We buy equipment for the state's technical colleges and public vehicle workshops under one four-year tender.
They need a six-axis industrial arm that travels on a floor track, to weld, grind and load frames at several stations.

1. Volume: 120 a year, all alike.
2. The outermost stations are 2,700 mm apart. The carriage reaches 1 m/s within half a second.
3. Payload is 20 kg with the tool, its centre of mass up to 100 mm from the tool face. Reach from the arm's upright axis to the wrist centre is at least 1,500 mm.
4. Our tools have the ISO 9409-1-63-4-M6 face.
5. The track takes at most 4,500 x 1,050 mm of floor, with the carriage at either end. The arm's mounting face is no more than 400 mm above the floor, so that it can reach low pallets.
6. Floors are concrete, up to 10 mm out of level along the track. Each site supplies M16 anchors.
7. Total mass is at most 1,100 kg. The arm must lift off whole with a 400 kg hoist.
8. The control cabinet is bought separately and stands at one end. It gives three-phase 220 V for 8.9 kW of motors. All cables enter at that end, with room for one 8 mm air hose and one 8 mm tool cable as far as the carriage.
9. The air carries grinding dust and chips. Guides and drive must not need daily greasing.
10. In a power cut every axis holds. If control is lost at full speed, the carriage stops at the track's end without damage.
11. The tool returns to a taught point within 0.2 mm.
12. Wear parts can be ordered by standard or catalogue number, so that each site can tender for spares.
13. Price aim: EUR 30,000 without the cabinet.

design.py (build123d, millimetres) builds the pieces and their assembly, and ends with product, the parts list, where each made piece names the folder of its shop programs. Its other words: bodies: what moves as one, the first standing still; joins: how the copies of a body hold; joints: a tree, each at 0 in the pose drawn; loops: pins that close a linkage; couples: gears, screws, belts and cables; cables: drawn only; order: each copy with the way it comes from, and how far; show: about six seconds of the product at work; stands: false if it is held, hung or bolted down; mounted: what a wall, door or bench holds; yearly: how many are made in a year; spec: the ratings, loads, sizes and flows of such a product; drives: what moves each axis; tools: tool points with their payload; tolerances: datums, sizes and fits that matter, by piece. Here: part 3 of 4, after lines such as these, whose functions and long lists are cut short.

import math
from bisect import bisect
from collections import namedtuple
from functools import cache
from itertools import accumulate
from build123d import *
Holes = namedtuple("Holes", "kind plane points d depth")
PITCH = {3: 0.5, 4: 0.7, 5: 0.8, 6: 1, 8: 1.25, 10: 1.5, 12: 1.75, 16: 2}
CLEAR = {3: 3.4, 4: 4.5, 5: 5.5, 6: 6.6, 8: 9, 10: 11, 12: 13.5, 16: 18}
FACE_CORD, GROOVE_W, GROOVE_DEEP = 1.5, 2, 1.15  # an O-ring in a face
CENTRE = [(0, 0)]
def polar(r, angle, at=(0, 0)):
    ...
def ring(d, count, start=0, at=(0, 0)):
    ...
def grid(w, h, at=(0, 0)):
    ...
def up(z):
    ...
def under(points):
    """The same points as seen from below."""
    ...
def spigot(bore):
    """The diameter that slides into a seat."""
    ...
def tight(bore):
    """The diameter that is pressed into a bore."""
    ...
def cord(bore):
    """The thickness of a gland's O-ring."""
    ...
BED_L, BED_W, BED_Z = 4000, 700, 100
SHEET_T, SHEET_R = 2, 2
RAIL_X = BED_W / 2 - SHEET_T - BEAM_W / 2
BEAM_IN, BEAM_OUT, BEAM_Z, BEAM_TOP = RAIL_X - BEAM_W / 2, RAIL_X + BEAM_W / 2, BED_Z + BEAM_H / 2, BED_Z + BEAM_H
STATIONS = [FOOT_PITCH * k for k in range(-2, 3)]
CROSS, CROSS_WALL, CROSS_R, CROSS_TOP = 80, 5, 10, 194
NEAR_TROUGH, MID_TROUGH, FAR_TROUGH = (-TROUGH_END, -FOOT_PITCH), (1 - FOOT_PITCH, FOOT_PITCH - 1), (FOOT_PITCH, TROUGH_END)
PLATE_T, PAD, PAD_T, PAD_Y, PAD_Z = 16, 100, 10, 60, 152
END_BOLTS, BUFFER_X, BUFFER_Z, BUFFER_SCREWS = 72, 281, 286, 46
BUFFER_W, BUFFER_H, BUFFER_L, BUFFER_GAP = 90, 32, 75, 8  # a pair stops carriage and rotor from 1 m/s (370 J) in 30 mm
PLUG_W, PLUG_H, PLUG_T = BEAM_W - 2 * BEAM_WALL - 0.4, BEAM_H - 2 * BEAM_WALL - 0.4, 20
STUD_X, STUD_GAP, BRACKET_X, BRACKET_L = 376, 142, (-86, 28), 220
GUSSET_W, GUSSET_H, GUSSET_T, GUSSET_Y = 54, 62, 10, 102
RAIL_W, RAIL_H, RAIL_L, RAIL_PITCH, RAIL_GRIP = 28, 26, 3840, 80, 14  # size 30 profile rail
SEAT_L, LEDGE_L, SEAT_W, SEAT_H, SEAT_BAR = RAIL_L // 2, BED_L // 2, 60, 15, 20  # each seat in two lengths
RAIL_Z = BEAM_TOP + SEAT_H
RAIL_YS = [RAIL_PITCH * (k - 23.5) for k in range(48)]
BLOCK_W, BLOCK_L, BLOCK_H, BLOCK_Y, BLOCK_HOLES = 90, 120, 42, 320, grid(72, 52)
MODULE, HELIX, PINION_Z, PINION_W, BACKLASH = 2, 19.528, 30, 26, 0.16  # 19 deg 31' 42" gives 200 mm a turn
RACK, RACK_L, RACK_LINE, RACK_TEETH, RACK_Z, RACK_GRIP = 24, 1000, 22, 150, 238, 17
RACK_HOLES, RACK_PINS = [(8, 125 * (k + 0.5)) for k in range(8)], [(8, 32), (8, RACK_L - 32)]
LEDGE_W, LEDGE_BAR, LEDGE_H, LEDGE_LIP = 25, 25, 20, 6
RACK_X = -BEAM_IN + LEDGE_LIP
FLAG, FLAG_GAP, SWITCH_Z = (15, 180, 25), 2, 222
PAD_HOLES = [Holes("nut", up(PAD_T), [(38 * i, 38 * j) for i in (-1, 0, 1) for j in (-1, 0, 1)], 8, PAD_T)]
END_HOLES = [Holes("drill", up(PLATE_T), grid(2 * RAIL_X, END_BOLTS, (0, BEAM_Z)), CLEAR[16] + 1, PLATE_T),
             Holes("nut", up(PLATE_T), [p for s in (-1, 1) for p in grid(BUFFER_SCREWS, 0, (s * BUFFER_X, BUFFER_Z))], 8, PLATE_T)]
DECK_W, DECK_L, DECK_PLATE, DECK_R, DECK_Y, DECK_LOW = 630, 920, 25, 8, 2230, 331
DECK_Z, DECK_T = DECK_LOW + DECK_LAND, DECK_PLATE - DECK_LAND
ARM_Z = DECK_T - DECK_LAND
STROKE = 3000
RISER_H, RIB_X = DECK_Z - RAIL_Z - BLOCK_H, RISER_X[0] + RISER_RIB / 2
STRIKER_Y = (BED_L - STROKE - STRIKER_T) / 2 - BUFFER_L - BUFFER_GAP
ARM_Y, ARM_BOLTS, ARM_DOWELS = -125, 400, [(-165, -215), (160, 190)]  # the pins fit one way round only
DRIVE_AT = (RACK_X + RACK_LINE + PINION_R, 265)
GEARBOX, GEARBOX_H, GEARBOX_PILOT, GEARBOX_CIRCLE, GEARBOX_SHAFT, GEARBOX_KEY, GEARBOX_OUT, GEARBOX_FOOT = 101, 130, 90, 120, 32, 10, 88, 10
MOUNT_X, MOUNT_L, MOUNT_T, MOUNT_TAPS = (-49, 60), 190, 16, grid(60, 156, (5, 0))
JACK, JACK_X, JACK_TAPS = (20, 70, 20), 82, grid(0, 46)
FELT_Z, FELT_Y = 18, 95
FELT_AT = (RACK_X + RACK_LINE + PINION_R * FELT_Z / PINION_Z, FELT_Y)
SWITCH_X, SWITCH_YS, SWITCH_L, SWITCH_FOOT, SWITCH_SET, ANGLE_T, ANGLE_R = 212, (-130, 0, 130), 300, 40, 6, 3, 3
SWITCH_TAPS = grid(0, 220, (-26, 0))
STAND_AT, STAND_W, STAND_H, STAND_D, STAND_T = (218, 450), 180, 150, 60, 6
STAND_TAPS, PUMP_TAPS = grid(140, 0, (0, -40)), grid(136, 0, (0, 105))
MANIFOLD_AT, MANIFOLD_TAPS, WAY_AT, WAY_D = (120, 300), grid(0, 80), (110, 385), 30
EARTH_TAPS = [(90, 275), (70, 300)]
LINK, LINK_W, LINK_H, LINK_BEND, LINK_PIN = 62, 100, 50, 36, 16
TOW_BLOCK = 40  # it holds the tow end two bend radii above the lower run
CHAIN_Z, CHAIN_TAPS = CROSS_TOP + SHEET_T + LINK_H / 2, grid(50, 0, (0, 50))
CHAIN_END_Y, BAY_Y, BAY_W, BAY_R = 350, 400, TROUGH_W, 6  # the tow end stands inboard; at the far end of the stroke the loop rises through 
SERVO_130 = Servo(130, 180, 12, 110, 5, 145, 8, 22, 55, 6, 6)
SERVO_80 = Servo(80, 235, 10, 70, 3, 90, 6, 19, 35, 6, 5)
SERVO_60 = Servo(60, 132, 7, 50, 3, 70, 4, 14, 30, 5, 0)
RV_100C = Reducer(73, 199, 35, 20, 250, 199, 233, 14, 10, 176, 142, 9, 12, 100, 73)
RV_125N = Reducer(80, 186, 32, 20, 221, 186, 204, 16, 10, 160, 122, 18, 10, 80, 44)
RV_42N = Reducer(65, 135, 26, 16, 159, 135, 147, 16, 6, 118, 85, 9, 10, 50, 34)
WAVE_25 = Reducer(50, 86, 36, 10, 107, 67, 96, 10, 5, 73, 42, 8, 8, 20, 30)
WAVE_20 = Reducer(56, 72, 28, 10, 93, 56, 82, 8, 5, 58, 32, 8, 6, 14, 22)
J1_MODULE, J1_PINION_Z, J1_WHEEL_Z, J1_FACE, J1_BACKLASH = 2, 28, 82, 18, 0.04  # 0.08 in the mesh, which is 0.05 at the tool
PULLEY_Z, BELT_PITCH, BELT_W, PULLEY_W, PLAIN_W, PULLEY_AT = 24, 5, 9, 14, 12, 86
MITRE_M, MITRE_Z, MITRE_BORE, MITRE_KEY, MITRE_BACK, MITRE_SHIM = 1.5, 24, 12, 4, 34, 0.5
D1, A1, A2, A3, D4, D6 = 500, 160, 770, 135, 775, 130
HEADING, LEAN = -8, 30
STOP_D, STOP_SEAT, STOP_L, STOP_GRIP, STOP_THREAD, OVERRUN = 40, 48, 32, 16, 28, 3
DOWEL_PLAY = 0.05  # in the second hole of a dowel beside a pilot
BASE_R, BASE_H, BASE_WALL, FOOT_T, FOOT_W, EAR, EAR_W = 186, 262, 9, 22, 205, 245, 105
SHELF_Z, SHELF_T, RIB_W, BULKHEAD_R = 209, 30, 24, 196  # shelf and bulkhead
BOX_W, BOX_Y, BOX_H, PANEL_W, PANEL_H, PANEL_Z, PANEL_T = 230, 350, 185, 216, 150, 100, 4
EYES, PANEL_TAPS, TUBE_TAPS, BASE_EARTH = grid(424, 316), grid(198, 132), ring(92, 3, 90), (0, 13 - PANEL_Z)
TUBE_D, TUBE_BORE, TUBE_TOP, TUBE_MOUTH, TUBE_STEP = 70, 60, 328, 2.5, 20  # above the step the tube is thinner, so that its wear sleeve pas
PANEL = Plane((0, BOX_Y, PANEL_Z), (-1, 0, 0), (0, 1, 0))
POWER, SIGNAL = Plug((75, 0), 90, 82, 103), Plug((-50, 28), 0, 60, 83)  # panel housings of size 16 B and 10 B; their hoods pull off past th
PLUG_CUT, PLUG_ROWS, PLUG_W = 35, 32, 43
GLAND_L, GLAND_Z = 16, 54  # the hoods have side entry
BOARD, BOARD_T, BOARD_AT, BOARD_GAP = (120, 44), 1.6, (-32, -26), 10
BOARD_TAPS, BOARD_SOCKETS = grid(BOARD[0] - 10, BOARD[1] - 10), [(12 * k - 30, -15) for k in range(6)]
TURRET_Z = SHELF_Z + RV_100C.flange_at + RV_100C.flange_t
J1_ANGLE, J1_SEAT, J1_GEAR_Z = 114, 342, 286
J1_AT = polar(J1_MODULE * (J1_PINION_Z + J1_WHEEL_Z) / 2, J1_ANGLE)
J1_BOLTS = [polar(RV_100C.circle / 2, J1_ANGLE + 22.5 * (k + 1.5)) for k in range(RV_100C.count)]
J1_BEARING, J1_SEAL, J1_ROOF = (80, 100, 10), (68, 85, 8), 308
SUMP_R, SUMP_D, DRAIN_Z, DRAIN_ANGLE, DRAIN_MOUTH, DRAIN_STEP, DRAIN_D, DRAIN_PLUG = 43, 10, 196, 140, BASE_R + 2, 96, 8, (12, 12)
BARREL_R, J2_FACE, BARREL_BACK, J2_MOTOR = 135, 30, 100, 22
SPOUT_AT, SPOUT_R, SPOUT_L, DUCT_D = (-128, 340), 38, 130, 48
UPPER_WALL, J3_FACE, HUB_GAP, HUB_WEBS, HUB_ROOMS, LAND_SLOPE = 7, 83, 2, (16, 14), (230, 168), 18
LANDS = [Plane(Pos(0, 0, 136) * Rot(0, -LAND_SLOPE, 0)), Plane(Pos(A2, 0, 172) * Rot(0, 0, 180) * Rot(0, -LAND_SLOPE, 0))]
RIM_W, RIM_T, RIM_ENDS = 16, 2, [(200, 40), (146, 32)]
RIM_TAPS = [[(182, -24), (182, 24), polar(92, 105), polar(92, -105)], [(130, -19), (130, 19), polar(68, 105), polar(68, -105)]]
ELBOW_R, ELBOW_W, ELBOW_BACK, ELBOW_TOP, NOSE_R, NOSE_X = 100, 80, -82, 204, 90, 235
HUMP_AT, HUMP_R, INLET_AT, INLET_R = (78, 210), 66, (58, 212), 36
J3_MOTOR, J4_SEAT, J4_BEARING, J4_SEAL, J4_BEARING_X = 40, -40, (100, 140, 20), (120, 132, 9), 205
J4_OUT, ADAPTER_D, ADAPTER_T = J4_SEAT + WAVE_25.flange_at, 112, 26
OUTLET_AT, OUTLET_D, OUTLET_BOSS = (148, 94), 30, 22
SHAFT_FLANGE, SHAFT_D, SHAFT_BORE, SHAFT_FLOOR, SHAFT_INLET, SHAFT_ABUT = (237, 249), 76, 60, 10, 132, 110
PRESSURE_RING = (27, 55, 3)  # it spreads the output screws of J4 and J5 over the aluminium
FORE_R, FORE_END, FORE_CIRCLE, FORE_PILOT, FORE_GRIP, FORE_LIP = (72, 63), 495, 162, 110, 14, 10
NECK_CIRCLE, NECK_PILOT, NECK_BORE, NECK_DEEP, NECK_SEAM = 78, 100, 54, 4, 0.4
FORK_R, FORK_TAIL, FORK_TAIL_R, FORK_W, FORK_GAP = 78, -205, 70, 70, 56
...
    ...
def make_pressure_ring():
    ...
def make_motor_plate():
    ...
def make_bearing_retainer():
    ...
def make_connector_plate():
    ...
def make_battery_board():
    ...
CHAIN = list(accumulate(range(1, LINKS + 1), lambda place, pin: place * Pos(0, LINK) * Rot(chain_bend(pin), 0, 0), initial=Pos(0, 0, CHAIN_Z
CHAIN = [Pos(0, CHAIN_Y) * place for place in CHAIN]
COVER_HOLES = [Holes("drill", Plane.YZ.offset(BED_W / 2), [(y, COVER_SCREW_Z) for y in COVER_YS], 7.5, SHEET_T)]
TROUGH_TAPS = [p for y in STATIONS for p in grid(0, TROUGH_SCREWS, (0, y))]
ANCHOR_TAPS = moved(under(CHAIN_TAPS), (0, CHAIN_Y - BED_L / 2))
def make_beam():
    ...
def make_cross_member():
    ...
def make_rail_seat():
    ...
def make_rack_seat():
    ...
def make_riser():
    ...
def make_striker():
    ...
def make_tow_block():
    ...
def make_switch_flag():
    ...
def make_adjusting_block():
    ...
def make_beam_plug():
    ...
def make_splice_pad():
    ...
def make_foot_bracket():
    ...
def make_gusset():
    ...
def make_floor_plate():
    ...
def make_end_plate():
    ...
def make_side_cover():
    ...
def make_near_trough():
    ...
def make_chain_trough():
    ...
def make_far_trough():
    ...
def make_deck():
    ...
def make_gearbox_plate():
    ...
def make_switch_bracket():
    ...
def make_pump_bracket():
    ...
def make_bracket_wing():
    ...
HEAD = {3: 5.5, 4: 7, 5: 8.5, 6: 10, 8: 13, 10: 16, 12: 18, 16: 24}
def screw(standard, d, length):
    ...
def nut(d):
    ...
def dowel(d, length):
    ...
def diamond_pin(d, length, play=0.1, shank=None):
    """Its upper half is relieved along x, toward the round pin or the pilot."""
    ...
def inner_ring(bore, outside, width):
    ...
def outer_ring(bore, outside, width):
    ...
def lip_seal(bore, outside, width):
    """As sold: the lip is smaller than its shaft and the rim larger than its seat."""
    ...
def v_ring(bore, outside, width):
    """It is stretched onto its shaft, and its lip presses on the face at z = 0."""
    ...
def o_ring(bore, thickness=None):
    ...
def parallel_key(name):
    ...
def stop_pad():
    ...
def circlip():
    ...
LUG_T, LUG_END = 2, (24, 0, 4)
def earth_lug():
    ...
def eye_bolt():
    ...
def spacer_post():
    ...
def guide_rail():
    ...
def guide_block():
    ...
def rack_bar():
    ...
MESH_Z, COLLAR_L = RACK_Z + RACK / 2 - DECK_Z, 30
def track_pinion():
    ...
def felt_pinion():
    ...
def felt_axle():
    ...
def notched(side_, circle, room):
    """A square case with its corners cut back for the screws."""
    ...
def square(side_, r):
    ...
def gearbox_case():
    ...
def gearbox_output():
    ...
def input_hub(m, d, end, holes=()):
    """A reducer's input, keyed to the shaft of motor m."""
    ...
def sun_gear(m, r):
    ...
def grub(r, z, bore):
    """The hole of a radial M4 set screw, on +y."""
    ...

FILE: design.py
def sockets(m):
    """Where the power and the encoder plug stand on a motor."""
    if m is SERVO_60:  # on its end cap, which lies open under the opposite wrist cover
        return [(x, 7, -m.length - 8) for x in (-11, 11)]
    return [(0, 0.7 * m.side, -m.length * k) for k in (0.62, 0.85)]


def servo_case(m):
    with BuildPart() as part:
        slab(square(m.side, m.side / 8), Plane.XY, -m.flange)
        slab(notched(m.side, m.circle, HEAD[m.screw] / 2 + 1.5), Plane.XY, -0.75 * m.length)  # stator and brake
        turn([(0, -m.length), (0.42 * m.side, -m.length, 5), (0.42 * m.side, -m.flange), (0, -m.flange)])  # encoder cap
        rod(spigot(m.pilot), 0, m.pilot_h)
        for x, y, z in sockets(m):
            if m is SERVO_60:
                slab(box(x - 7, x + 7, -10, y + 2, 2), up(-m.length), -14)
            else:
                pegs(Plane.ZX, [(z, x)], m.side / 4.5, 0, y + 4)
        pegs(Plane.XY, motor_ring(m), CLEAR[m.screw], -m.flange, 0, Mode.SUBTRACT)
        rod(0.55 * m.side + 1, -0.55 * m.length - 0.1, -m.flange + 0.1, Mode.SUBTRACT)
        rod(m.shaft + 4.1, -0.9 * m.length - 0.1, m.pilot_h, Mode.SUBTRACT)
    return part.part


def draw_hole(m):
    return [Holes("nut", up(m.shaft_l), CENTRE, m.draw, 14)] if m.draw else []


def servo_rotor(m):
    with BuildPart() as part:
        rod(0.55 * m.side, -0.55 * m.length, -m.flange)
        rod(m.shaft + 4, -0.9 * m.length, m.pilot_h + 2)
        keyed(m.shaft, m.key, m.pilot_h + 2, m.shaft_l)
        pierce(draw_hole(m))
    return part.part


def output_length(r):
    return (r.length if r.back > r.out else r.flange_at + r.flange_t) - 4


def reducer_case(r, bolts=None, mouth=None):
    """The output face lies at z = 0 and looks up."""
    front, back = -r.flange_at, -r.flange_at - r.flange_t
    return turned([(r.out / 2 + 0.05, -2), *chamfered(spigot(r.front) / 2, -2, -1, -1, 1), (spigot(r.front) / 2, front), (r.flange / 2, front), (r.flange / 2, back), (spigot(r.back) / 2, back),
                   *chamfered(spigot(r.back) / 2, -r.length, -1, 1)[::-1], ((mouth or r.bore) / 2, -r.length), ((mouth or r.bore) / 2, -0.1 - output_length(r)), (r.out / 2 + 0.05, -0.1 - output_length(r))],
                  [Holes("drill", up(front), bolts or case_ring(r), CLEAR[r.screw], r.flange_t)])


def output_taps(r):
    return Holes("nut", up(0), out_ring(r), r.out_screw, 2 * r.out_screw)


def reducer_output(r, mouth=None, pins=()):
    boss = 6 if mouth else 3
    with BuildPart() as part:
        turn([(0, boss), *chamfered(spigot(r.pilot) / 2, boss, -1, -1), (spigot(r.pilot) / 2, 0), (r.out / 2, 0), (r.out / 2, -output_length(r)), (0, -output_length(r))])
        rod(r.bore, -r.length, boss if mouth else -14, Mode.SUBTRACT)
        if mouth:
            rod(mouth, -r.length, 26 - r.length, Mode.SUBTRACT)
        pierce([output_taps(r), *(Holes("ream", up(0), [p], 4 + DOWEL_PLAY, 7) for p in pins)])
    return part.part


CENTRE_SLEEVE = 96


def centre_gear():
    with BuildPart() as part:
        extrude(up(J1_GEAR_Z) * gear(J1_MODULE, J1_WHEEL_Z, backlash=J1_BACKLASH), J1_FACE)
        rod(CENTRE_SLEEVE - 0.1, SHELF_Z + RV_100C.length - 25.9, J1_GEAR_Z)
        rod(J1_BEARING[0] + 5, J1_GEAR_Z, J1_ROOF)
        r, end = tight(J1_BEARING[0]) / 2, J1_ROOF + J1_BEARING[2] - 0.5
        turn([(0, J1_ROOF), (r, J1_ROOF), *chamfered(r, end, -1, -1)[::-1], (0, end)])
        rod(RV_100C.bore, SHELF_Z, TUBE_TOP, Mode.SUBTRACT)
    return part.part


def wave_shaft(r, d, key, shoulder, end, seat=None):
    """With its key, or with the seat for a loose one."""
    with BuildPart() as part:
        rod(r.bore - 0.1, -r.length, -14.1)
        rod(d + 3, -shoulder, -r.length)
        if seat:
            rod(spigot(d), -end, -shoulder)
            pierce([seat])
        else:
            keyed(d, key, -end, -shoulder)
    return part.part


PULLEY_R = PULLEY_Z * BELT_PITCH / 2 / math.pi - 0.57
PULLEY_GRUB, MITRE_GRUB, WAVE_GRUB = grub(PULLEY_R, PULLEY_W / 2, SERVO_60.shaft), grub(14, MITRE_SCREW, MITRE_BORE), grub(WAVE_25.bore / 2, 12, SERVO_60.shaft)


def pulley(width, *flanges):
    with BuildPart() as part:
        rod(2 * PULLEY_R, 0, width)
        pegs(Plane.XY, ring(2 * PULLEY_R - 1, PULLEY_Z, 7.5), 3.2, 0, width, Mode.SUBTRACT)
        for z in flanges:
            rod(2 * PULLEY_R + 6, z, z + 2)
        keyed(SERVO_60.shaft, SERVO_60.key, 0, PULLEY_W, Mode.SUBTRACT)
        pierce([PULLEY_GRUB])
    return part.part


def belt(span):
    loop = lambda r: box(-span - r, r, -r, r, r)
    return plate(loop(PULLEY_R + 1.7), BELT_W, windows=[loop(PULLEY_R)])


def mitre_gear():
    """The apex of its cone is the origin."""
    r = MITRE_M * MITRE_Z / 2
    flank = [(-1.25, 1.0), (-0.6, 0.92), (0, 0.74), (0.5, 0.55), (1, 0.31)]  # height and half thickness of a tooth on the back cone, in modules
    tooth = [(h * MITRE_M / math.sqrt(2), s * w * MITRE_M) for s in (-1, 1) for h, w in flank[::-s]]
    star = lambda z: up(z) * outline([polar(z * (r + h) / (r - h), 360 * k / MITRE_Z + math.degrees(w / (r + h))) for k in range(MITRE_Z) for h, w in tooth])
    with BuildPart() as part:
        loft([star(10), star(21)], ruled=True)
        turn([(0, 14.5), (11.5, 14.5), (15, 11), (20, 16), (15.5, 20.5), (0, 20.5)], mode=Mode.INTERSECT)
        rod(28, 20, MITRE_BACK)
        keyed(MITRE_BORE, MITRE_KEY, 10, MITRE_BACK, Mode.SUBTRACT)
        pierce([MITRE_GRUB])
    return part.part


def link_end(y, way, pinned):
    """One end of a link's right side plate: outside with an eye, or inside with a pin."""
    face = Plane.YZ.offset(LINK_W / 2)
    x0, x1 = (-8.2, -4.2) if pinned else (-4, 0)
    pegs(face, [(y, 0)], LINK_H, x0, x1)
    slab(box(*sorted((y, y + way * (LINK - 26))), -LINK_H / 2, LINK_H / 2), face.offset(x0), 4)
    slab(box(*sorted((y + way * 26, y + way * (LINK - 26))), -LINK_H / 2, LINK_H / 2), face, -8.2)
    pegs(face, [(y, 0)], LINK_PIN + (0 if pinned else 0.2), -4.2, 0, Mode.ADD if pinned else Mode.SUBTRACT)


def chain_link():
    with BuildPart() as part:
        link_end(0, 1, False)
        link_end(LINK, -1, True)
        for z in (3 - LINK_H / 2, LINK_H / 2 - 7):
            slab([(0, 14), (41, 14), (41, 27), (43, 27), (43, LINK - 14), (0, LINK - 14)], up(z), 4)
        slab(box(0, 43, 27, LINK - 27), up(-1), 2)  # shelf between power and signals
        mirror(about=Plane.YZ)
    return part.part


TOW_DROP, RELIEF_Y = CHAIN[-1].position.Z - DECK_Z - DECK_T - TOW_BLOCK, 41
# Chain cables for 7.5 diameters: place across and above the chain's middle, and diameter. Power bends on R109 (8.4 d or more), signals on R91 (9 d or more)
CHAIN_CABLES = {"track power": (-32, -9, 13), "J1 power": (-16, -9, 13), "J2 power": (0, -9, 13), "J3 power": (15, -9, 10), "wrist power": (30, -9, 13),
                "track encoder": (-35, 9, 7), "main encoders": (1, 9, 10), "wrist encoders": (14, 9, 10), "earth": (25, 9, 5), "switches and pump": (35, 9, 8)}
TOOL_LINES = [(-23, 9, 8), (-12, 9, 8)]  # free places for the air hose and the cable of the user's tool
# Past the tow end the cables lie still: their bend in diameters; about the middle of the deck, where each rises (x, y, top) or turns aside
FIXED_BEND, RISE_Z, TURN_X = 3, 145, 138
POWER_RISES = {"J1 power": (-11, 237, 234), "wrist power": (-3, 267, 229), "J2 power": (6, 247, 225), "J3 power": (-8, 278, 216)}
TRACK_RISES = {"track power": (-32, 268, 180), "track encoder": (-46, 258, 190)}
SIGNAL_YS, PUMP_TURN = {"main encoders": 254, "wrist encoders": 266}, (85, 284)


def chain_end(moving):
    way, z = (1, TOW_DROP - 4) if moving else (-1, -LINK_H / 2)
    with BuildPart() as part:
        link_end(0, way, not moving)
        slab(box(0, LINK_W / 2, *sorted((way * 29, way * 70))), up(z), 4)
        mirror(about=Plane.YZ)
        pegs(up(z), CHAIN_TAPS if moving else under(CHAIN_TAPS), CLEAR[6], 0, 4, Mode.SUBTRACT)
        slab(box(-LINK_W / 2, LINK_W / 2, *sorted((way * 29, way * RELIEF_Y))), up(z), -way * 18 - z)  # strain relief
        for x, h, d in [*CHAIN_CABLES.values(), *TOOL_LINES]:
            pegs(Plane.XZ, [(x, h)], d, -RELIEF_Y, RELIEF_Y, Mode.SUBTRACT)
    return part.part


def buffer():
    holes = grid(BUFFER_SCREWS, 0)
    return plate(box(-BUFFER_W / 2, BUFFER_W / 2, -BUFFER_H / 2, BUFFER_H / 2, 5), BUFFER_L, [Holes("sink", up(BUFFER_L), holes, 14, BUFFER_L - 12), Holes("drill", up(12), holes, CLEAR[8], 12)])


def proximity_switch():
    return turned([(0, 0), (6, 0), (6, -50), (4, -50), (4, -58), (0, -58)])


def manifold():
    with BuildPart() as part:
        slab(box(-10, 10, -48, 48, 2), Plane.XY, 16)
        pegs(Plane.YZ, [(y, 8) for y in (-24, 0, 24)], 9, -20, 20)
        pegs(Plane.XY, MANIFOLD_TAPS, CLEAR[6], 0, 16, Mode.SUBTRACT)
    return part.part


def pump_head():
    with BuildPart() as part:
        slab(box(-98, -STAND_T, -72, 72, 6), up(124), 20)
        slab(box(-80, 80, 95, 144, 4), Plane.YZ.offset(-STAND_T), -4)
        pegs(Plane.XY, [(-45, -52)], 34, 144, 185)
        pegs(Plane.YZ, PUMP_TAPS, CLEAR[6], -20, 0, Mode.SUBTRACT)
    return part.part


def pump_tank():
    with BuildPart() as part:
        slab(box(-94, -14, -55, 55, 10), up(16), 108)
        slab(box(-91, -17, -52, 52, 7), up(19), 105, Mode.SUBTRACT)
    return part.part


def pump_timer():
    with BuildPart() as part:
        slab(box(-90, -25, -32, 45, 4), up(144), 66)
        pegs(Plane.YZ, [(-12, 185), (24, 185)], 12, -93, -90)
    return part.part


def panel_socket(plug):
    with BuildPart() as part:
        slab(centred(plug.screws + 10, PLUG_W, 4), Plane.XY, 5)
        slab(centred(plug.screws - 10, PLUG_W, 4), Plane.XY, 28)
        slab(centred(plug.cut - 4, PLUG_CUT - 3, 2), up(-12), 46)
        pegs(Plane.XY, grid(plug.screws, PLUG_ROWS), CLEAR[4], 0, 5, Mode.SUBTRACT)
    return part.part


def gland_mouth(plug):
    """Where the cables leave a hood."""
    return Plane(((plug.screws - 10) / 2 + GLAND_L, 0, GLAND_Z), (0, 1, 0), (1, 0, 0))


def plug_hood(plug, gland):
    with BuildPart() as part:
        add(drafted(centred(plug.screws - 10, PLUG_W, 9), up(28), 50, edge=5, angle=3))
        pegs(gland_mouth(plug), CENTRE, gland, -2 * GLAND_L, 0)
        slab(centred(plug.cut - 4, PLUG_CUT - 3, 2), up(28), 6, Mode.SUBTRACT)
    return part.part


def cuff():
    """Its wall is squeezed by a quarter between the conduit and the cored hole."""
    r0, r1 = CONDUIT_D / 2, DUCT_D / 2 + 1
    return turned([(r0, -GROMMET_L), *chamfered(r1, -GROMMET_L, -1, 1, 2), (r1, 0), (r1 + 3, 0), (r1 + 1, 14), (r0, 14)])


def grommet(hole, motors, layout, *size):
    """A split insert, 2 larger than its hole, that grips each lead of these motors."""
    return turned(box(0, hole / 2 + 1, 0, GROMMET_L), [Holes("drill", up(GROMMET_L), [layout(n, k, *size)], d, GROMMET_L) for (n, k), d in LEADS.items() if n in motors])


# ---- Where everything sits
MID = Pos(0, BED_L / 2)
BOTH = [MID, MID * Rot(0, 0, 180)]
ENDS = [m * Pos(0, -BED_L / 2) * Rot(90, 0, 0) for m in BOTH]
FEET = [m * Pos(STUD_X, y) for m in BOTH for y in STATIONS]
DECK, BELLY = Pos(0, DECK_Y, DECK_Z), Pos(0, DECK_Y, DECK_LOW)
BLOCKS = [DECK * Rot(0, 0, a) * Pos(RAIL_X, y, RAIL_Z - DECK_Z) for a in (0, 180) for y in (-BLOCK_Y, BLOCK_Y)]
RISERS = [DECK * Rot(0, 0, a) * Pos(RAIL_X, 0, -RISER_H) for a in (0, 180)]
TROUGH = MID * Pos(0, 0, CROSS_TOP)
DRIVE, STAND = DECK * Pos(*DRIVE_AT), DECK * Pos(*STAND_AT, DECK_T) * Rot(0, 0, 90)
SWITCHES = [DECK * Pos(SWITCH_X, y, SWITCH_Z - DECK_Z) * Rot(0, 90, 0) for y in SWITCH_YS]
BASE = DECK * Pos(0, ARM_Y, ARM_Z)
BACK = BASE * PANEL.location
TURRET = BASE * Rot(0, 0, HEADING)
SHOULDER = TURRET * Rot(90, 0, 0) * Pos(A1, D1)
ARM = SHOULDER * Rot(0, 0, 90 + LEAN)
KNUCKLE = ARM * Pos(A2, 0) * Rot(0, 0, -90 - LEAN)
FORE = KNUCKLE * Pos(0, A3) * Rot(0, 90, 0)
ADAPTER = KNUCKLE * J4_REAR.offset(WAVE_25.flange_t).location
WRIST = KNUCKLE * Pos(D4, A3)
TOOL = WRIST * Rot(90, 0, 0)
FLIP = Rot(180, 0, 0)
CHEEKS = {"J5": WRIST * FLIP, "J6": WRIST}


def z(height):
    return Pos(0, 0, height)


def at(place, points, height=0):
    return [place * Pos(x, y, height) for x, y in points]


def meshed(where, teeth):
    """A pinion under the deck, turned into the rack's teeth."""
    return DECK * Pos(*where) * Rot(0, 0, (DECK_Y + where[1]) / RACK_L * RACK_TEETH % 1 * 360 / teeth)


def grubbed(place, hole, tip, length=6):
    return place * hole.plane.offset(tip + length - hole.plane.origin.Y).location


PINION = meshed(DRIVE_AT, PINION_Z)
MOTORS = {"Track": DRIVE * z(GEARBOX_H) * Rot(0, 180, 0), "J1": TURRET * Pos(*J1_AT, J1_SEAT) * Rot(0, 180, 0), "J2": SHOULDER * z(-J2_MOTOR) * Rot(0, 0, 180), "J3": KNUCKLE * z(J3_MOTOR) * Rot(0, 0, 180),
          "J4": FORE * z(J4_SEAT - WAVE_25.flange_t - ADAPTER_T) * Rot(0, 0, -90), **{j: cheek * Pos(WRIST_MOTORS[j], 0, FORK_W) for j, cheek in CHEEKS.items()}}
J1_MESH = TURRET * Pos(*J1_AT) * Rot(0, 0, J1_ANGLE + 180 / J1_PINION_Z)
J1_ROTOR, J6_INPUT = J1_MESH * z(J1_SEAT) * FLIP, TOOL * Rot(0, 0, 180 / MITRE_Z)
PULLEYS = [cheek * Pos(x, 0, PULLEY_AT) for j, cheek in CHEEKS.items() for x in (WRIST_MOTORS[j], 0)]
POWER_PLACE, SIGNAL_PLACE = (BACK * Pos(*plug.at, PANEL_T) * Rot(0, 0, plug.angle) for plug in (POWER, SIGNAL))
SIGNAL_HOOD = SIGNAL_PLACE * Rot(0, 0, 180)
BASE_CLAMP = BASE * Plane((0, BULKHEAD_R - 2, CLAMP_Z), (0, 0, 1), (0, -1, 0)).location
INLET_CLAMP = KNUCKLE * Plane((*INLET_AT, ELBOW_W - GROMMET_L - 2), (0, 1, 0), (0, 0, -1)).location
SHAFT_CLAMP = FORE * SHAFT_TOP.offset(2).location * FLIP
STOPS = [at(place * h.plane.location, h.points)[0] for place, h in zip((BASE, ARM, KNUCKLE), STOP_HOLES.values())]
KEY_PLACES = {name: Plane.YZ.offset(d / 2 - deep).location * Pos(0, middle) for name, (d, _, _, deep, middle) in KEYS.items()}
BOARD_PLACE = BACK * Pos(*BOARD_AT) * FLIP
EARTHS = [Pos(BEAM_IN, PAD_Y, PAD_Z) * Rot(0, -90, 0) * Pos(*PAD_HOLES[0].points[-1], PAD_T),
          *(DECK * Pos(*p, DECK_T) * Rot(0, 0, a) for p, a in zip(EARTH_TAPS, (0, -90))), BACK * Pos(*BASE_EARTH) * Rot(0, 0, 180)]  # bed, deck twice, base
PORTS = [p for place, holes in ((TURRET, J1_PORTS + J2_PORTS), (KNUCKLE, J3_PORTS), (WRIST, HAND_PORTS)) for h in holes for p in at(place * h.plane.location, h.points, -2)]
DRAIN = BASE * J1_DRAIN.plane.offset(DRAIN_PLUG[1] - J1_DRAIN.depth).location
CAP, LOW, HEX, BUTTON, SET = "ISO4762", "DIN7984", "ISO4017", "ISO7380", "ISO4026"

# Screws: standard, thread, length, body, places
SCREWS = {
    "Foot stud": ("ROD", 16, 120, "bed", [p for f in FEET for p in at(f, grid(0, STUD_GAP), 120)]),
    "Jack bolt": (HEX, 16, 90, "bed", [f * z(PLATE_T + 90) for f in FEET]),
    "End plate screw": (CAP, 16, 35, "bed", [p for e in ENDS for p in at(e, END_HOLES[0].points, PLATE_T)]),
    "Buffer screw": (CAP, 8, 25, "bed", [p for e in ENDS for p in at(e * FLIP, under(END_HOLES[1].points), 12)]),
    "Rail screw": (CAP, 8, 25, "bed", [m * Pos(RAIL_X, y, RAIL_Z + RAIL_GRIP) for m in BOTH for y in RAIL_YS]),
    "Rack screw": (CAP, 6, 30, "bed", [p for k in range(4) for p in at(Pos(RACK_X, RACK_L * k), RACK_HOLES, RACK_Z + RACK_GRIP)]),
    "Cover screw": (BUTTON, 6, 10, "bed", [p for m in BOTH for p in at(m * COVER_HOLES[0].plane.location, COVER_HOLES[0].points)]),
    "Trough screw": (BUTTON, 5, 10, "bed", at(TROUGH, TROUGH_TAPS, SHEET_T)),
    "Chain anchor screw": (CAP, 6, 16, "bed", at(TROUGH, ANCHOR_TAPS, SHEET_T + 4)),
    "Earth screw": (CAP, 8, 10, None, [p * z(LUG_T) for p in EARTHS]),
    "Block screw": (CAP, 10, 20, "carriage", [p for b in BLOCKS for p in at(b, BLOCK_HOLES, BLOCK_H + 5.5)]),
    "Striker screw": (CAP, 8, 20, "carriage", [p for riser in RISERS for p in at(riser, STRIKER_BOLTS, 7.5)]),
    "Deck screw": (CAP, 10, 25, "carriage", at(DECK, DECK_SCREWS, DECK_T - 11)),
    "Gearbox plate screw": (CAP, 10, 40, "carriage", at(DRIVE, MOUNT_TAPS, DECK_T + 2)),
    "Adjusting block screw": (CAP, 8, 40, "carriage", at(DECK * Pos(*JACK_AT), JACK_TAPS, DECK_T)),
    "Mesh screw": (HEX, 8, 45, "carriage", [DRIVE * Pos(MOUNT_X[1] + 45, 0, -JACK[2] / 2) * Rot(0, 90, 0)]),
    "Gearbox screw": (CAP, 8, 25, "carriage", at(DRIVE, ring(GEARBOX_CIRCLE, 4, 45), GEARBOX_FOOT)),
    "Track motor screw": (CAP, 8, 25, "carriage", at(DRIVE, motor_ring(SERVO_130), GEARBOX_H + SERVO_130.flange)),
    "Pinion screw": (CAP, 12, 35, "pinion", [PINION * z(MESH_Z - PINION_W / 2 - 8) * FLIP]),
    "Switch bracket screw": (CAP, 6, 12, "carriage", at(BELLY * Pos(SWITCH_X, 0) * FLIP, SWITCH_TAPS, ANGLE_T)),
    "Manifold screw": (CAP, 6, 25, "carriage", at(BELLY * Pos(*MANIFOLD_AT) * FLIP, MANIFOLD_TAPS, 16)),
    "Pump bracket screw": (CAP, 6, 16, "carriage", at(STAND, STAND_HOLES[0].points, STAND_T)),
    "Pump screw": (CAP, 6, 10, "carriage", [STAND * Pos(-STAND_T - 4, y, h) * Rot(0, -90, 0) for y, h in PUMP_TAPS]),

    "Chain tow screw": (CAP, 6, 60, "carriage", at(DECK * Pos(0, CHAIN_END_Y), under(CHAIN_TAPS), DECK_T + TOW_BLOCK + 4)),
    "Base bolt": (CAP, 16, 45, "carriage", at(BASE, grid(ARM_BOLTS, ARM_BOLTS), FOOT_T + 2)),
    "Connector plate screw": (CAP, 5, 12, "carriage", at(BACK, PANEL_TAPS, PANEL_T)),
    "Socket screw": (CAP, 4, 10, "carriage", at(BACK, PANEL_HOLES[2].points, PANEL_T + 5)),
    "Post screw": (CAP, 3, 8, "carriage", at(BACK * Pos(*BOARD_AT), BOARD_TAPS, PANEL_T)),
    "Board screw": (CAP, 3, 6, "carriage", at(BOARD_PLACE, BOARD_TAPS, BOARD_GAP + BOARD_T)),
    "Cable tube screw": (CAP, 5, 12, "carriage", at(BASE * z(SHELF_Z - SHELF_T) * FLIP, under(TUBE_TAPS), 4)),
    "Stop screw": (CAP, 16, 40, None, [place * z(STOP_GRIP) for place in STOPS]),
    "J1 output screw": (CAP, 12, 50, "carriage", at(BASE * z(SHELF_Z) * FLIP, out_ring(RV_100C), SHELF_T)),
    "J1 case screw": (CAP, 10, 35, "turret", at(TURRET * z(TURRET_Z) * FLIP, under(J1_BOLTS), RV_100C.flange_t)),
    "J1 motor screw": (CAP, 8, 25, "turret", at(MOTORS["J1"] * FLIP, motor_ring(SERVO_130), SERVO_130.flange)),
    "J1 draw screw": (CAP, 6, 16, "J1 rotor", [J1_MESH * z(J1_GEAR_Z - 3) * FLIP]),
    "J2 case screw": (CAP, 10, 35, "turret", at(SHOULDER, case_ring(RV_125N), J2_FACE + RV_125N.flange_t)),
    "J2 motor screw": (CAP, 8, 25, "turret", at(MOTORS["J2"] * FLIP, motor_ring(SERVO_130), SERVO_130.flange)),
    "J2 draw screw": (CAP, 6, 30, "J2 rotor", [MOTORS["J2"] * z(SERVO_130.shaft_l + 20)]),
    "J2 output screw": (CAP, 10, 35, "upper arm", at(ARM, out_ring(RV_125N), HUBS[0] + HUB_WEBS[0])),
    "J3 output screw": (CAP, 10, 30, "upper arm", at(ARM, out_ring(RV_42N, (A2, 0)), HUBS[1] + HUB_WEBS[1])),
    "Rim screw": (BUTTON, 5, 10, "upper arm", [p for land, taps in zip(LANDS, RIM_TAPS) for p in at(ARM * land.location, taps, RIM_T)]),
    "J3 case screw": (CAP, 6, 30, "elbow", at(KNUCKLE, case_ring(RV_42N), J3_FACE + RV_42N.flange_t)),
    "J3 motor screw": (CAP, 6, 20, "elbow", at(MOTORS["J3"] * FLIP, motor_ring(SERVO_80), SERVO_80.flange)),
    "J3 draw screw": (CAP, 5, 30, "J3 rotor", [MOTORS["J3"] * z(SERVO_80.shaft_l + 20)]),
    "J4 case screw": (CAP, 5, 30, "elbow", at(KNUCKLE * J4_REAR.location, case_ring(WAVE_25), WAVE_25.flange_t + 10)),
    "J4 motor screw": (CAP, 4, 16, "elbow", at(MOTORS["J4"] * FLIP, motor_ring(SERVO_60), SERVO_60.flange)),
    "J4 set screw": (SET, 4, 6, "J4 rotor", [grubbed(MOTORS["J4"], WAVE_GRUB, SERVO_60.shaft / 2 - 0.01)]),
    "J4 output screw": (CAP, 8, 25, "forearm", at(FORE, out_ring(WAVE_25), J4_OUT + SHAFT_FLOOR + PRESSURE_RING[2])),
    "Forearm screw": (CAP, 6, 25, "forearm", at(FORE, ring(FORE_CIRCLE, 8), SHAFT_FLANGE[1] + FORE_GRIP)),
    "Neck screw": (CAP, 6, 25, "forearm", at(FORE * z(FORE_END) * FLIP, ring(NECK_CIRCLE, 8, 22.5), FORE_LIP)),
    "J5 case screw": (CAP, 5, 20, "forearm", at(CHEEKS["J5"], case_ring(WAVE_25), FORK_W + WAVE_25.flange_t)),
    "J5 motor screw": (CAP, 4, 12, "forearm", at(MOTORS["J5"] * FLIP, motor_ring(SERVO_60), SERVO_60.flange)),
    "J6 motor screw": (CAP, 4, 12, "forearm", at(MOTORS["J6"] * FLIP, motor_ring(SERVO_60), SERVO_60.flange)),
    "Motor plate screw": (CAP, 4, 12, "forearm", [p for j in CHEEKS for p in at(MOTORS[j], MOTOR_PLATE_TAPS, MOTOR_PLATE_T)]),
    "Retainer screw": (CAP, 4, 10, "forearm", at(WRIST, RETAINER_TAPS, FORK_W + RETAINER[2])),
    "Wrist cover screw": (CAP, 4, 30, "forearm", [p for cheek in CHEEKS.values() for p in at(cheek, LID_TAPS, FORK_W + LID_GRIP + 2)]),
    "Pulley set screw": (SET, 4, 6, None, [grubbed(p, PULLEY_GRUB, tip) for p, tip in zip(PULLEYS, [SERVO_60.shaft / 2 - 0.01] * 3 + [FLATS[1][0]])]),
    "Mitre set screw": (SET, 4, 6, None, [grubbed(WRIST, MITRE_GRUB, FLATS[0][0]), grubbed(J6_INPUT, MITRE_GRUB, MITRE_BORE / 2 - 0.01)]),
    "Cross shaft screw": (BUTTON, 4, 10, "cross shaft", [WRIST * z(PULLEY_AT + PLAIN_W + END_WASHER[2])]),
    "J5 output screw": (LOW, 8, 20, "wrist", at(WRIST, out_ring(WAVE_25), HAND_WALL - J5_OUT + PRESSURE_RING[2])),
    "Trunnion screw": (CAP, 4, 25, "wrist", at(WRIST, ring(TRUNNION_CIRCLE, 6), FORK_W)),
    "J6 case screw": (CAP, 5, 20, "wrist", at(TOOL, case_ring(WAVE_20), J6_SEAT + WAVE_20.flange_t)),
    "J6 output screw": (CAP, 6, 16, "flange", at(TOOL, out_ring(WAVE_20), J6_OUT + HUB_T)),
    "Tool flange screw": (CAP, 5, 12, "flange", at(TOOL, HUB_TAPS, D6 - TOOL_HOLES[0].depth)),
}


def screws(name):
    standard, d, length, _, places = SCREWS[name]
    return [place * screw(standard, d, length) for place in places]


def each(places, piece):
    return [place * piece for place in places]


def o_rings(place, holes, d):
    """The O-rings in a piece's glands of this size."""
    return each([p for h in holes if (h.kind, h.d) == ("gland", d) for p in at(place * h.plane.location, h.points, -0.37 * cord(d))], o_ring(d))


if __name__ == "__main__":
    assembly = Compound(children=[
        *each([m * Pos(RAIL_X, 0, BEAM_Z) for m in BOTH], make_beam()),  # Beam
        *each([MID * Pos(0, y, CROSS_TOP - CROSS / 2) for y in STATIONS], make_cross_member()),  # Cross member
        *each([p for e in ENDS for p in at(e, grid(2 * RAIL_X, 0, (0, BEAM_Z)), -PLUG_T)], make_beam_plug()),  # Beam plug
        *each([p for m in BOTH for p in at(m, grid(0, SEAT_L, (RAIL_X, 0)), BEAM_TOP)], make_rail_seat()),  # Rail seat
        *each(at(MID, grid(0, LEDGE_L, (-BEAM_IN, 0)), RACK_Z - LEDGE_H), make_rack_seat()),  # Rack seat
        *each([m * Pos(BEAM_OUT, s * (BED_L / 2 - PAD_Y), PAD_Z) * Rot(0, 90, 0) for m in BOTH for s in (-1, 1)], make_splice_pad()),  # Splice pad
        *each([m * Pos(0, s * (BED_L / 2 - PAD_Y)) * p for m in BOTH for s in (-1, 1) for p in (Pos(BEAM_IN, 0, PAD_Z) * Rot(0, -90, 0), Pos(RAIL_X, 0, BED_Z) * FLIP)], make_splice_pad()),  # Painted pad
        *each([MID * Pos(BEAM_IN, s * (STROKE / 2 + FLAG_GAP + FLAG[1] / 2), SWITCH_Z) for s in (-1, 1)], make_switch_flag()),  # Switch flag
        *each([f * z(BED_Z - PLATE_T) for f in FEET], make_foot_bracket()),  # Foot bracket
        *each([f * Pos(BEAM_OUT - STUD_X, s * GUSSET_Y + GUSSET_T / 2, BED_Z) * Rot(90, 0, 0) for f in FEET for s in (-1, 1)], make_gusset()),  # Gusset
        *each(FEET, make_floor_plate()),  # Floor plate
        *each([p for f in FEET for p in at(f, grid(0, STUD_GAP), PLATE_T)], nut(16)),  # Stud lock nut
        *each([p for f in FEET for p in at(f, grid(0, STUD_GAP), BED_Z)], sleeve(17, 30, 3)),  # Foot washer
        *each([p for f in FEET for p in at(f, grid(0, STUD_GAP), BED_Z + 3)], nut(16)),  # Foot nut
        *each(ENDS, make_end_plate()),  # End plate
        *each([e * Pos(s * BUFFER_X, BUFFER_Z) * Rot(0, 180, 0) for e in ENDS for s in (-1, 1)], buffer()),  # Buffer
        *each(BOTH, make_side_cover()),  # Side cover
        TROUGH * Pos(0, sum(NEAR_TROUGH) / 2) * make_near_trough(),  # Near trough-1
        TROUGH * make_chain_trough(),  # Chain trough-1
        TROUGH * Pos(0, sum(FAR_TROUGH) / 2) * make_far_trough(),  # Far trough-1
        *each([m * Pos(RAIL_X, 0, RAIL_Z) for m in BOTH], guide_rail()),  # Guide rail
        *each([Pos(RACK_X, RACK_L * k, RACK_Z) for k in range(4)], rack_bar()),  # Rack
        *each([p for k in range(4) for p in at(Pos(RACK_X, RACK_L * k), RACK_PINS, RACK_Z + RACK - 36)], dowel(6, 36)),  # Rack dowel
        *each(EARTHS, earth_lug()),  # Earth terminal
        CHAIN[0] * chain_end(False),  # Chain anchor-1
        *each(at(TROUGH * FLIP, under(ANCHOR_TAPS)), nut(6)),  # Chain anchor nut
        *each(CHAIN[:-1], chain_link()),  # Chain link
        CHAIN[-1] * chain_end(True),  # Chain tow end-1
        *each(BLOCKS, guide_block()),  # Guide block
        *each(RISERS, make_riser()),  # Riser
        *each([p for riser in RISERS for p in at(riser, grid(0, 2 * STRIKER_Y))], make_striker()),  # Striker
        *each(at(DECK, DECK_PINS, -16), dowel(10, 40)),  # Deck dowel
        DECK * Pos(0, CHAIN_END_Y - CHAIN_TAPS[0][1], DECK_T) * make_tow_block(),  # Tow block-1
        DECK * make_deck(),  # Deck-1
        DRIVE * z(-MOUNT_T) * make_gearbox_plate(),  # Gearbox plate-1
        *each(at(DRIVE, MOUNT_TAPS, DECK_T), sleeve(10.5, 20, 2)),  # Gearbox plate washer
        DECK * Pos(*JACK_AT, -JACK[2] / 2) * make_adjusting_block(),  # Adjusting block-1
        DRIVE * Pos(JACK_X + JACK[0] / 2, 0, -JACK[2] / 2) * Rot(0, 90, 0) * nut(8),  # Mesh lock nut-1
        DRIVE * gearbox_case(),  # Gearbox case-1
        PINION * gearbox_output(),  # Gearbox output-1
        MOTORS["Track"] * input_hub(SERVO_130, 40, GEARBOX_H - 55.2),  # Gearbox sun-1
        PINION * z(MESH_Z) * track_pinion(),  # Track pinion-1
        PINION * z(MESH_Z - PINION_W / 2) * FLIP * sleeve(13, 44, 8),  # Pinion washer-1
        MOTORS["Track"] * servo_case(SERVO_130),  # Track motor-1
        MOTORS["Track"] * servo_rotor(SERVO_130),  # Track rotor-1
        DECK * Pos(*FELT_AT) * felt_axle(),  # Felt pinion axle-1
        meshed(FELT_AT, FELT_Z) * z(MESH_Z) * felt_pinion(),  # Felt pinion-1
        BELLY * Pos(SWITCH_X, 0) * make_switch_bracket(),  # Switch bracket-1
        *each([s * z(BEAM_IN - FLAG[0] - 3 - SWITCH_X) for s in SWITCHES], proximity_switch()),  # Proximity switch
        *each([s * p for s in SWITCHES for p in (z(0), z(-ANGLE_T) * FLIP)], nut(12)),  # Switch nut
        BELLY * Pos(*MANIFOLD_AT) * FLIP * manifold(),  # Oil manifold-1
        STAND * make_pump_bracket(),  # Pump bracket-1
        *each([STAND * Pos(0, y) * Rot(90, 0, 0) for y in (-STAND_W / 2, STAND_W / 2 + STAND_T)], make_bracket_wing()),  # Bracket wing
        STAND * pump_head(),  # Oil pump-1
        STAND * pump_tank(),  # Oil tank-1
        STAND * pump_timer(),  # Pump timer-1
        BASE * make_base(),  # Base-1
        BASE * Pos(*ARM_DOWELS[0], -15) * dowel(12, 30),  # Base dowel-1
        BASE * Pos(*ARM_DOWELS[1], -15) * Rot(0, 0, (Vector(ARM_DOWELS[1]) - Vector(ARM_DOWELS[0])).get_angle(Vector(1, 0))) * diamond_pin(12, 30),  # Diamond pin-1
        *each(at(BASE, grid(ARM_BOLTS, ARM_BOLTS), FOOT_T - 1), sleeve(17, 30, 3)),  # Base washer
        *each(STOPS, stop_pad()),  # Stop pad
        *each(at(BASE, EYES, FOOT_T - 1), eye_bolt()),  # Eye bolt
        BACK * make_connector_plate(),  # Connector plate-1
        SIGNAL_PLACE * panel_socket(SIGNAL),  # Panel socket-1
        POWER_PLACE * panel_socket(POWER),  # Power socket-1
        SIGNAL_HOOD * plug_hood(SIGNAL, 28),  # Plug hood-1
        POWER_PLACE * plug_hood(POWER, 37),  # Power plug hood-1
        *each(at(BOARD_PLACE, BOARD_TAPS), spacer_post()),  # Board post
        BOARD_PLACE * z(BOARD_GAP) * make_battery_board(),  # Battery board-1
        BASE * z(SHELF_Z - SHELF_T) * make_cable_tube(),  # Cable tube-1
        BASE * z(TUBE_TOP - 1 - J1_SLEEVE_L) * sleeve(J1_SEAL[0], J1_SEAL[0] + 2 * SLEEVE_T, J1_SLEEVE_L),  # Tube wear sleeve-1
        BASE_CLAMP * grommet(TUBE_BORE, range(1, 7), in_ring, CLAMP_R),  # Cable clamp-1
        TURRET * Pos(SPOUT_AT[0], GROMMET_Y, SPOUT_AT[1]) * Rot(-90, 0, 0) * grommet(DUCT_D, (1, 2), in_square, TURRET_PITCH),  # Turret grommet-1
        KNUCKLE * Pos(*OUTLET_AT, GROMMET_L - NOSE_R) * FLIP * grommet(OUTLET_D, (3, 4), in_square, ELBOW_PITCH),  # Elbow grommet-1
        INLET_CLAMP * grommet(DUCT_D, range(3, 7), in_conduit),  # Inlet clamp-1
        SHAFT_CLAMP * grommet(OUTLET_D, (5, 6), in_square, ELBOW_PITCH),  # Shaft grommet-1
        *o_rings(BASE, BASE_HOLES, TUBE_D),  # Tube O-ring
        *o_rings(BASE, BASE_HOLES, RV_100C.pilot),  # J1 output O-ring
        *o_rings(TURRET, TURRET_HOLES, RV_100C.back),  # J1 case O-ring
        *o_rings(TURRET, TURRET_HOLES, RV_125N.back),  # J2 case O-ring
        *o_rings(TURRET, TURRET_HOLES, SERVO_130.pilot),  # Turret motor O-ring
        *o_rings(KNUCKLE, ELBOW_HOLES, RV_42N.back),  # J3 case O-ring
        *o_rings(KNUCKLE, ELBOW_HOLES, SERVO_80.pilot),  # J3 motor O-ring
        *o_rings(ADAPTER, ADAPTER_GLANDS, WAVE_25.back),  # J4 case O-ring
        *o_rings(ADAPTER, ADAPTER_GLANDS, SERVO_60.pilot),  # J4 motor O-ring
        *o_rings(WRIST, HAND_HOLES, TRUNNION_D),  # Trunnion O-ring
        *o_rings(WRIST, HAND_HOLES, WAVE_20.back),  # J6 case O-ring
        WRIST * z(GROOVE_DEEP / 2 - J5_OUT) * o_ring(J5_GROOVE.d, FACE_CORD),  # J5 output O-ring-1
        *each(PORTS, screw(SET, 8, 8)),  # Grease plug
        DRAIN * screw(SET, *DRAIN_PLUG),  # Drain plug-1
        TURRET * z(SHELF_Z) * FLIP * reducer_case(RV_100C, under(J1_BOLTS), CENTRE_SLEEVE),  # J1 reducer case-1
        BASE * z(SHELF_Z) * FLIP * reducer_output(RV_100C, CENTRE_SLEEVE),  # J1 reducer output-1
        TURRET * Rot(0, 0, J1_ANGLE) * centre_gear(),  # J1 centre gear-1
        TURRET * z(J1_ROOF) * inner_ring(*J1_BEARING),  # J1 bearing inner-1
        TURRET * z(J1_ROOF) * outer_ring(*J1_BEARING),  # J1 bearing outer-1
        TURRET * z(J1_ROOF + J1_BEARING[2] + J1_SEAL[2]) * FLIP * lip_seal(*J1_SEAL[:2], J1_SEAL[2] - 1),  # J1 lip seal-1
        TURRET * make_turret(),  # Turret-1
        MOTORS["J1"] * servo_case(SERVO_130),  # J1 motor-1
        J1_ROTOR * servo_rotor(SERVO_130),  # J1 rotor-1
        J1_MESH * z(J1_GEAR_Z) * make_j1_pinion(),  # J1 pinion-1
        J1_MESH * z(J1_GEAR_Z) * FLIP * sleeve(6.4, 28, 3),  # J1 pinion washer-1
        SHOULDER * z(HUBS[0]) * reducer_case(RV_125N),  # J2 reducer case-1
        ARM * z(HUBS[0]) * reducer_output(RV_125N),  # J2 reducer output-1
        MOTORS["J2"] * sun_gear(SERVO_130, RV_125N),  # J2 input gear-1
        MOTORS["J2"] * servo_case(SERVO_130),  # J2 motor-1
        MOTORS["J2"] * servo_rotor(SERVO_130),  # J2 rotor-1
        ARM * make_upper_arm(),  # Upper arm-1
        ARM * LANDS[0].location * make_shoulder_rim(),  # Shoulder rim-1
        ARM * LANDS[1].location * make_elbow_rim(),  # Elbow rim-1
        *each([TURRET * side(*SPOUT_AT).offset(SPOUT_L).location, KNUCKLE * Pos(*INLET_AT, ELBOW_W)], cuff()),  # Conduit cuff
        KNUCKLE * z(HUBS[1]) * reducer_case(RV_42N),  # J3 reducer case-1
        ARM * Pos(A2, 0, HUBS[1]) * reducer_output(RV_42N),  # J3 reducer output-1
        MOTORS["J3"] * sun_gear(SERVO_80, RV_42N),  # J3 input gear-1
        MOTORS["J3"] * servo_case(SERVO_80),  # J3 motor-1
        MOTORS["J3"] * servo_rotor(SERVO_80),  # J3 rotor-1
        KNUCKLE * make_elbow_housing(),  # Elbow housing-1
        FORE * z(J4_OUT) * reducer_case(WAVE_25),  # J4 reducer case-1
        FORE * z(J4_OUT) * reducer_output(WAVE_25),  # J4 reducer output-1
        MOTORS["J4"] * input_hub(SERVO_60, WAVE_25.bore - 0.2, 50, [WAVE_GRUB]),  # J4 wave generator-1
        ADAPTER * make_motor_adapter(),  # Motor adapter-1
        MOTORS["J4"] * servo_case(SERVO_60),  # J4 motor-1
        MOTORS["J4"] * servo_rotor(SERVO_60),  # J4 rotor-1
        FORE * make_j4_shaft(),  # J4 shaft-1
        FORE * z(J4_BEARING_X) * inner_ring(*J4_BEARING),  # J4 bearing inner-1
        FORE * z(J4_BEARING_X) * outer_ring(*J4_BEARING),  # J4 bearing outer-1
        FORE * z(J4_BEARING_X + J4_BEARING[2]) * v_ring(*J4_SEAL),  # J4 lip seal-1
        *each([FORE * z(J4_OUT + SHAFT_FLOOR), WRIST * z(HAND_WALL - J5_OUT)], make_pressure_ring()),  # Pressure ring
        *each(at(FORE, FORE_PIN, SHAFT_FLANGE[1] - 6) + at(FORE, NECK_PIN, FORE_END + NECK_DEEP - 6), dowel(6, 12)),  # Forearm dowel
        FORE * make_forearm_tube(),  # Forearm tube-1
        WRIST * make_wrist_housing(),  # Wrist housing-1
        *each([cheek * z(FORK_W) for cheek in CHEEKS.values()], make_wrist_cover()),  # Wrist cover
        *each([MOTORS[j] for j in CHEEKS], make_motor_plate()),  # Motor plate
        MOTORS["J5"] * servo_case(SERVO_60),  # J5 motor-1

        MOTORS["J5"] * servo_rotor(SERVO_60),  # J5 rotor-1
        MOTORS["J6"] * servo_case(SERVO_60),  # J6 motor-1
        MOTORS["J6"] * servo_rotor(SERVO_60),  # J6 rotor-1
        *each(PULLEYS[::2], pulley(PULLEY_W, 0, PULLEY_W - 2)),  # Pulley
        *each(PULLEYS[1::2], pulley(PLAIN_W)),  # Plain pulley
        CHEEKS["J5"] * z(PULLEY_AT + (PULLEY_W - BELT_W) / 2) * belt(-WRIST_MOTORS["J5"]),  # J5 belt-1
        CHEEKS["J6"] * z(PULLEY_AT + (PULLEY_W - BELT_W) / 2) * belt(-WRIST_MOTORS["J6"]),  # J6 belt-1
        CHEEKS["J5"] * z(J5_OUT) * FLIP * reducer_case(WAVE_25),  # J5 reducer case-1
        CHEEKS["J5"] * z(J5_OUT) * FLIP * reducer_output(WAVE_25),  # J5 reducer output-1
        CHEEKS["J5"] * z(J5_OUT) * FLIP * wave_shaft(WAVE_25, SERVO_60.shaft, SERVO_60.key, PULLEY_AT - J5_OUT, PULLEY_END - J5_OUT),  # J5 wave generator-1
        WRIST * make_wrist_body(),  # Wrist body-1
        WRIST * make_trunnion(),  # Trunnion-1
        WRIST * z(FORK_W - J5_BEARING[2]) * inner_ring(*J5_BEARING),  # J5 bearing inner-1
        WRIST * z(FORK_W - J5_BEARING[2]) * outer_ring(*J5_BEARING),  # J5 bearing outer-1
        WRIST * z(FORK_W) * make_bearing_retainer(),  # Bearing retainer-1
        WRIST * make_cross_shaft(),  # Cross shaft-1
        *each([WRIST * z(h) for h in (TRUNNION_IN, TRUNNION_SEAT - J6_BEARING[2])], sleeve(J6_BEARING[0], RACE_D, J6_BEARING[2])),  # Cross bearing inner
        *each([WRIST * z(h) for h in (TRUNNION_IN, TRUNNION_SEAT - J6_BEARING[2])], sleeve(RACE_D + 0.1, *J6_BEARING[1:])),  # Cross bearing outer
        WRIST * z(TRUNNION_IN + J6_BEARING[2]) * make_outer_spacer(),  # Outer spacer-1
        WRIST * z(TRUNNION_IN + J6_BEARING[2]) * make_middle_spacer(),  # Middle spacer-1
        WRIST * z(PULLEY_AT + PLAIN_W) * sleeve(*END_WASHER),  # Cross shaft washer-1
        *each([place * KEY_PLACES["Mitre"] for place in (WRIST, J6_INPUT)], parallel_key("Mitre")),  # Mitre key
        WRIST * KEY_PLACES["Pulley"] * parallel_key("Pulley"),  # Pulley key-1
        *each([place * z(MITRE_BACK) for place in (WRIST, J6_INPUT)], sleeve(MITRE_BORE + 0.2, COLLAR_D, MITRE_SHIM)),  # Mitre shim
        WRIST * z(TRUNNION_IN) * circlip(),  # Circlip-1
        WRIST * z(FORK_W + J6_SEAL[2]) * FLIP * lip_seal(*J6_SEAL),  # J6 lip seal-1
        WRIST * z(TRUNNION_SEAT) * make_inner_spacer(),  # Inner spacer-1
        WRIST * z(TRUNNION_SEAT + SEAL_LEAD) * sleeve(J6_SEAL[0], J6_SEAL[0] + 2 * SLEEVE_T, J6_SLEEVE_L),  # Wrist wear sleeve-1
        *each([WRIST, J6_INPUT], mitre_gear()),  # Mitre gear
        TOOL * z(J6_OUT) * reducer_case(WAVE_20),  # J6 reducer case-1
        TOOL * z(J6_OUT) * reducer_output(WAVE_20, pins=HUB_PINS[:1]),  # J6 reducer output-1
        J6_INPUT * z(J6_OUT) * wave_shaft(WAVE_20, MITRE_BORE, MITRE_KEY, J6_OUT - COLLAR_Z, J6_OUT - MITRE_FRONT - 2, J6_KEYSEAT),  # J6 wave generator-1
        TOOL * z(J6_OUT) * make_tool_flange(),  # Tool flange-1
        TOOL * z(J6_OUT) * make_flange_hub(),  # Flange hub-1
        TOOL * Pos(*HUB_PINS[0], J6_OUT - 6) * dowel(4, 12),  # Flange dowel-1
        TOOL * Pos(*HUB_PINS[1], J6_OUT + HUB_T - HUB_SHANK_L) * diamond_pin(4, 2 * HUB_SHANK_L, DOWEL_PLAY, HUB_SHANK),  # Flange diamond pin-1
        *screws("Foot stud"),  # Foot stud
        *screws("Jack bolt"),  # Jack bolt
        *screws("End plate screw"),  # End plate screw
        *screws("Buffer screw"),  # Buffer screw
        *screws("Rail screw"),  # Rail screw
        *screws("Rack screw"),  # Rack screw
        *screws("Cover screw"),  # Cover screw
        *screws("Trough screw"),  # Trough screw
        *screws("Chain anchor screw"),  # Chain anchor screw
        *screws("Earth screw"),  # Earth screw
        *screws("Block screw"),  # Block screw
        *screws("Deck screw"),  # Deck screw
        *screws("Gearbox plate screw"),  # Gearbox plate screw
        *screws("Adjusting block screw"),  # Adjusting block screw
        *screws("Mesh screw"),  # Mesh screw
        *screws("Gearbox screw"),  # Gearbox screw
        *screws("Track motor screw"),  # Track motor screw
        *screws("Pinion screw"),  # Pinion screw
        *screws("Switch bracket screw"),  # Switch bracket screw
        *screws("Manifold screw"),  # Manifold screw
        *screws("Pump bracket screw"),  # Pump bracket screw
        *screws("Pump screw"),  # Pump screw
        *screws("Chain tow screw"),  # Chain tow screw
        *screws("Base bolt"),  # Base bolt
        *screws("Connector plate screw"),  # Connector plate screw
        *screws("Socket screw"),  # Socket screw
        *screws("Post screw"),  # Post screw
        *screws("Board screw"),  # Board screw
        *screws("Cable tube screw"),  # Cable tube screw
        *screws("J1 output screw"),  # J1 output screw
        *screws("J1 case screw"),  # J1 case screw
        *screws("J1 motor screw"),  # J1 motor screw
        *screws("J1 draw screw"),  # J1 draw screw
        *screws("J2 case screw"),  # J2 case screw
        *screws("J2 motor screw"),  # J2 motor screw
        *screws("J2 draw screw"),  # J2 draw screw
        *screws("J2 output screw"),  # J2 output screw
        *screws("J3 output screw"),  # J3 output screw
        *screws("Rim screw"),  # Rim screw
        *screws("J3 case screw"),  # J3 case screw
        *screws("J3 motor screw"),  # J3 motor screw
        *screws("J3 draw screw"),  # J3 draw screw
        *screws("J4 case screw"),  # J4 case screw
        *screws("J4 motor screw"),  # J4 motor screw
        *screws("J4 set screw"),  # J4 set screw
        *screws("J4 output screw"),  # J4 output screw
        *screws("Forearm screw"),  # Forearm screw
        *screws("Neck screw"),  # Neck screw
        *screws("J5 case screw"),  # J5 case screw
        *screws("J5 motor screw"),  # J5 motor screw
        *screws("J6 motor screw"),  # J6 motor screw
        *screws("Motor plate screw"),  # Motor plate screw
        *screws("Retainer screw"),  # Retainer screw
        *screws("Wrist cover screw"),  # Wrist cover screw
        *screws("Pulley set screw"),  # Pulley set screw
        *screws("Mitre set screw"),  # Mitre set screw
        *screws("J5 output screw"),  # J5 output screw
        *screws("Trunnion screw"),  # Trunnion screw
        *screws("J6 case screw"),  # J6 case screw
        *screws("J6 output screw"),  # J6 output screw
        *screws("Tool flange screw"),  # Tool flange screw
        *screws("Cross shaft screw"),  # Cross shaft screw
        *screws("Stop screw"),  # Stop screw
        *screws("Striker screw"),  # Striker screw
    ])


# ---- The product
GREY, ORANGE, BLACK, EARTH = "#c8c8c4 paint", "#e2612d paint", "blackened steel", "#8fae2a plastic"
S235, DC01, IRON, A356, ALU, C45 = "mild steel S235", "steel DC01", "cast iron", "aluminium A356", "aluminium 6061-T6", "steel C45"
X, Y, Z = (1, 0, 0), (0, 1, 0), (0, 0, 1)
LEFT, NEAR, DOWN = (-1, 0, 0), (0, -1, 0), (0, 0, -1)


def point(place, p=(0, 0, 0)):
    return [round(v, 4) for v in (place * Pos(*p)).position]


def way(place, v=Z):
    return [round(c, 7) for c in ((place * Pos(*v)).position - place.position).normalized()]


def threads(*holes):
    return [{"male": False, "d": d, "pitch": PITCH[d], "from": point(plane.location, (x, y, 0)), "to": point(plane.location, (x, y, -depth))}
            for kind, plane, points, d, depth in holes if kind in ("tap", "nut") for x, y in points]


def stud(d, pitch, z0, z1):
    return [{"male": True, "d": d, "pitch": pitch, "from": [0, 0, z0], "to": [0, 0, z1]}]


def names(piece, *numbers):
    return [f"{piece}-{n}" for n in numbers]


def every(piece, count):
    return names(piece, *range(1, count + 1))


def one(*pieces):
    return [f"{piece}-1" for piece in pieces]


def unit(bought, finish, material="steel", **more):
    return {"bought": bought, "finish": finish, "material": material, **more}


MADE = {(S235, GREY): ["Beam", "Cross member", "Beam plug", "Rail seat", "Rack seat", "Switch flag", "Foot bracket", "Gusset", "Floor plate", "End plate", "Riser", "Deck", "Tow block", "Switch bracket", "Pump bracket", "Bracket wing"],
        (DC01, GREY): ["Side cover", "Near trough", "Chain trough", "Far trough"], (S235, "#55554f paint"): ["Splice pad"], (S235, BLACK): ["Gearbox plate", "Adjusting block", "Striker"], (S235, "zinc steel"): ["Motor plate", "Bearing retainer"],
        (DC01, ORANGE): ["Shoulder rim", "Elbow rim"], (S235, ORANGE): ["Connector plate"], (IRON, ORANGE): ["Base", "Turret", "Upper arm"],
        (A356, ORANGE): ["Elbow housing", "J4 shaft", "Forearm tube", "Wrist housing", "Wrist cover", "Wrist body"], (ALU, ORANGE): ["Motor adapter"],
        (ALU, "dark grey anodised aluminium"): ["Cable tube"], (C45, BLACK): ["Trunnion", "Cross shaft", "Tool flange", "Flange hub", "Outer spacer", "Middle spacer", "Pressure ring"], (C45, "steel"): ["Inner spacer"], ("alloy steel 42CrMo4", "steel"): ["J1 pinion"], ("FR4", "green"): ["Battery board"]}
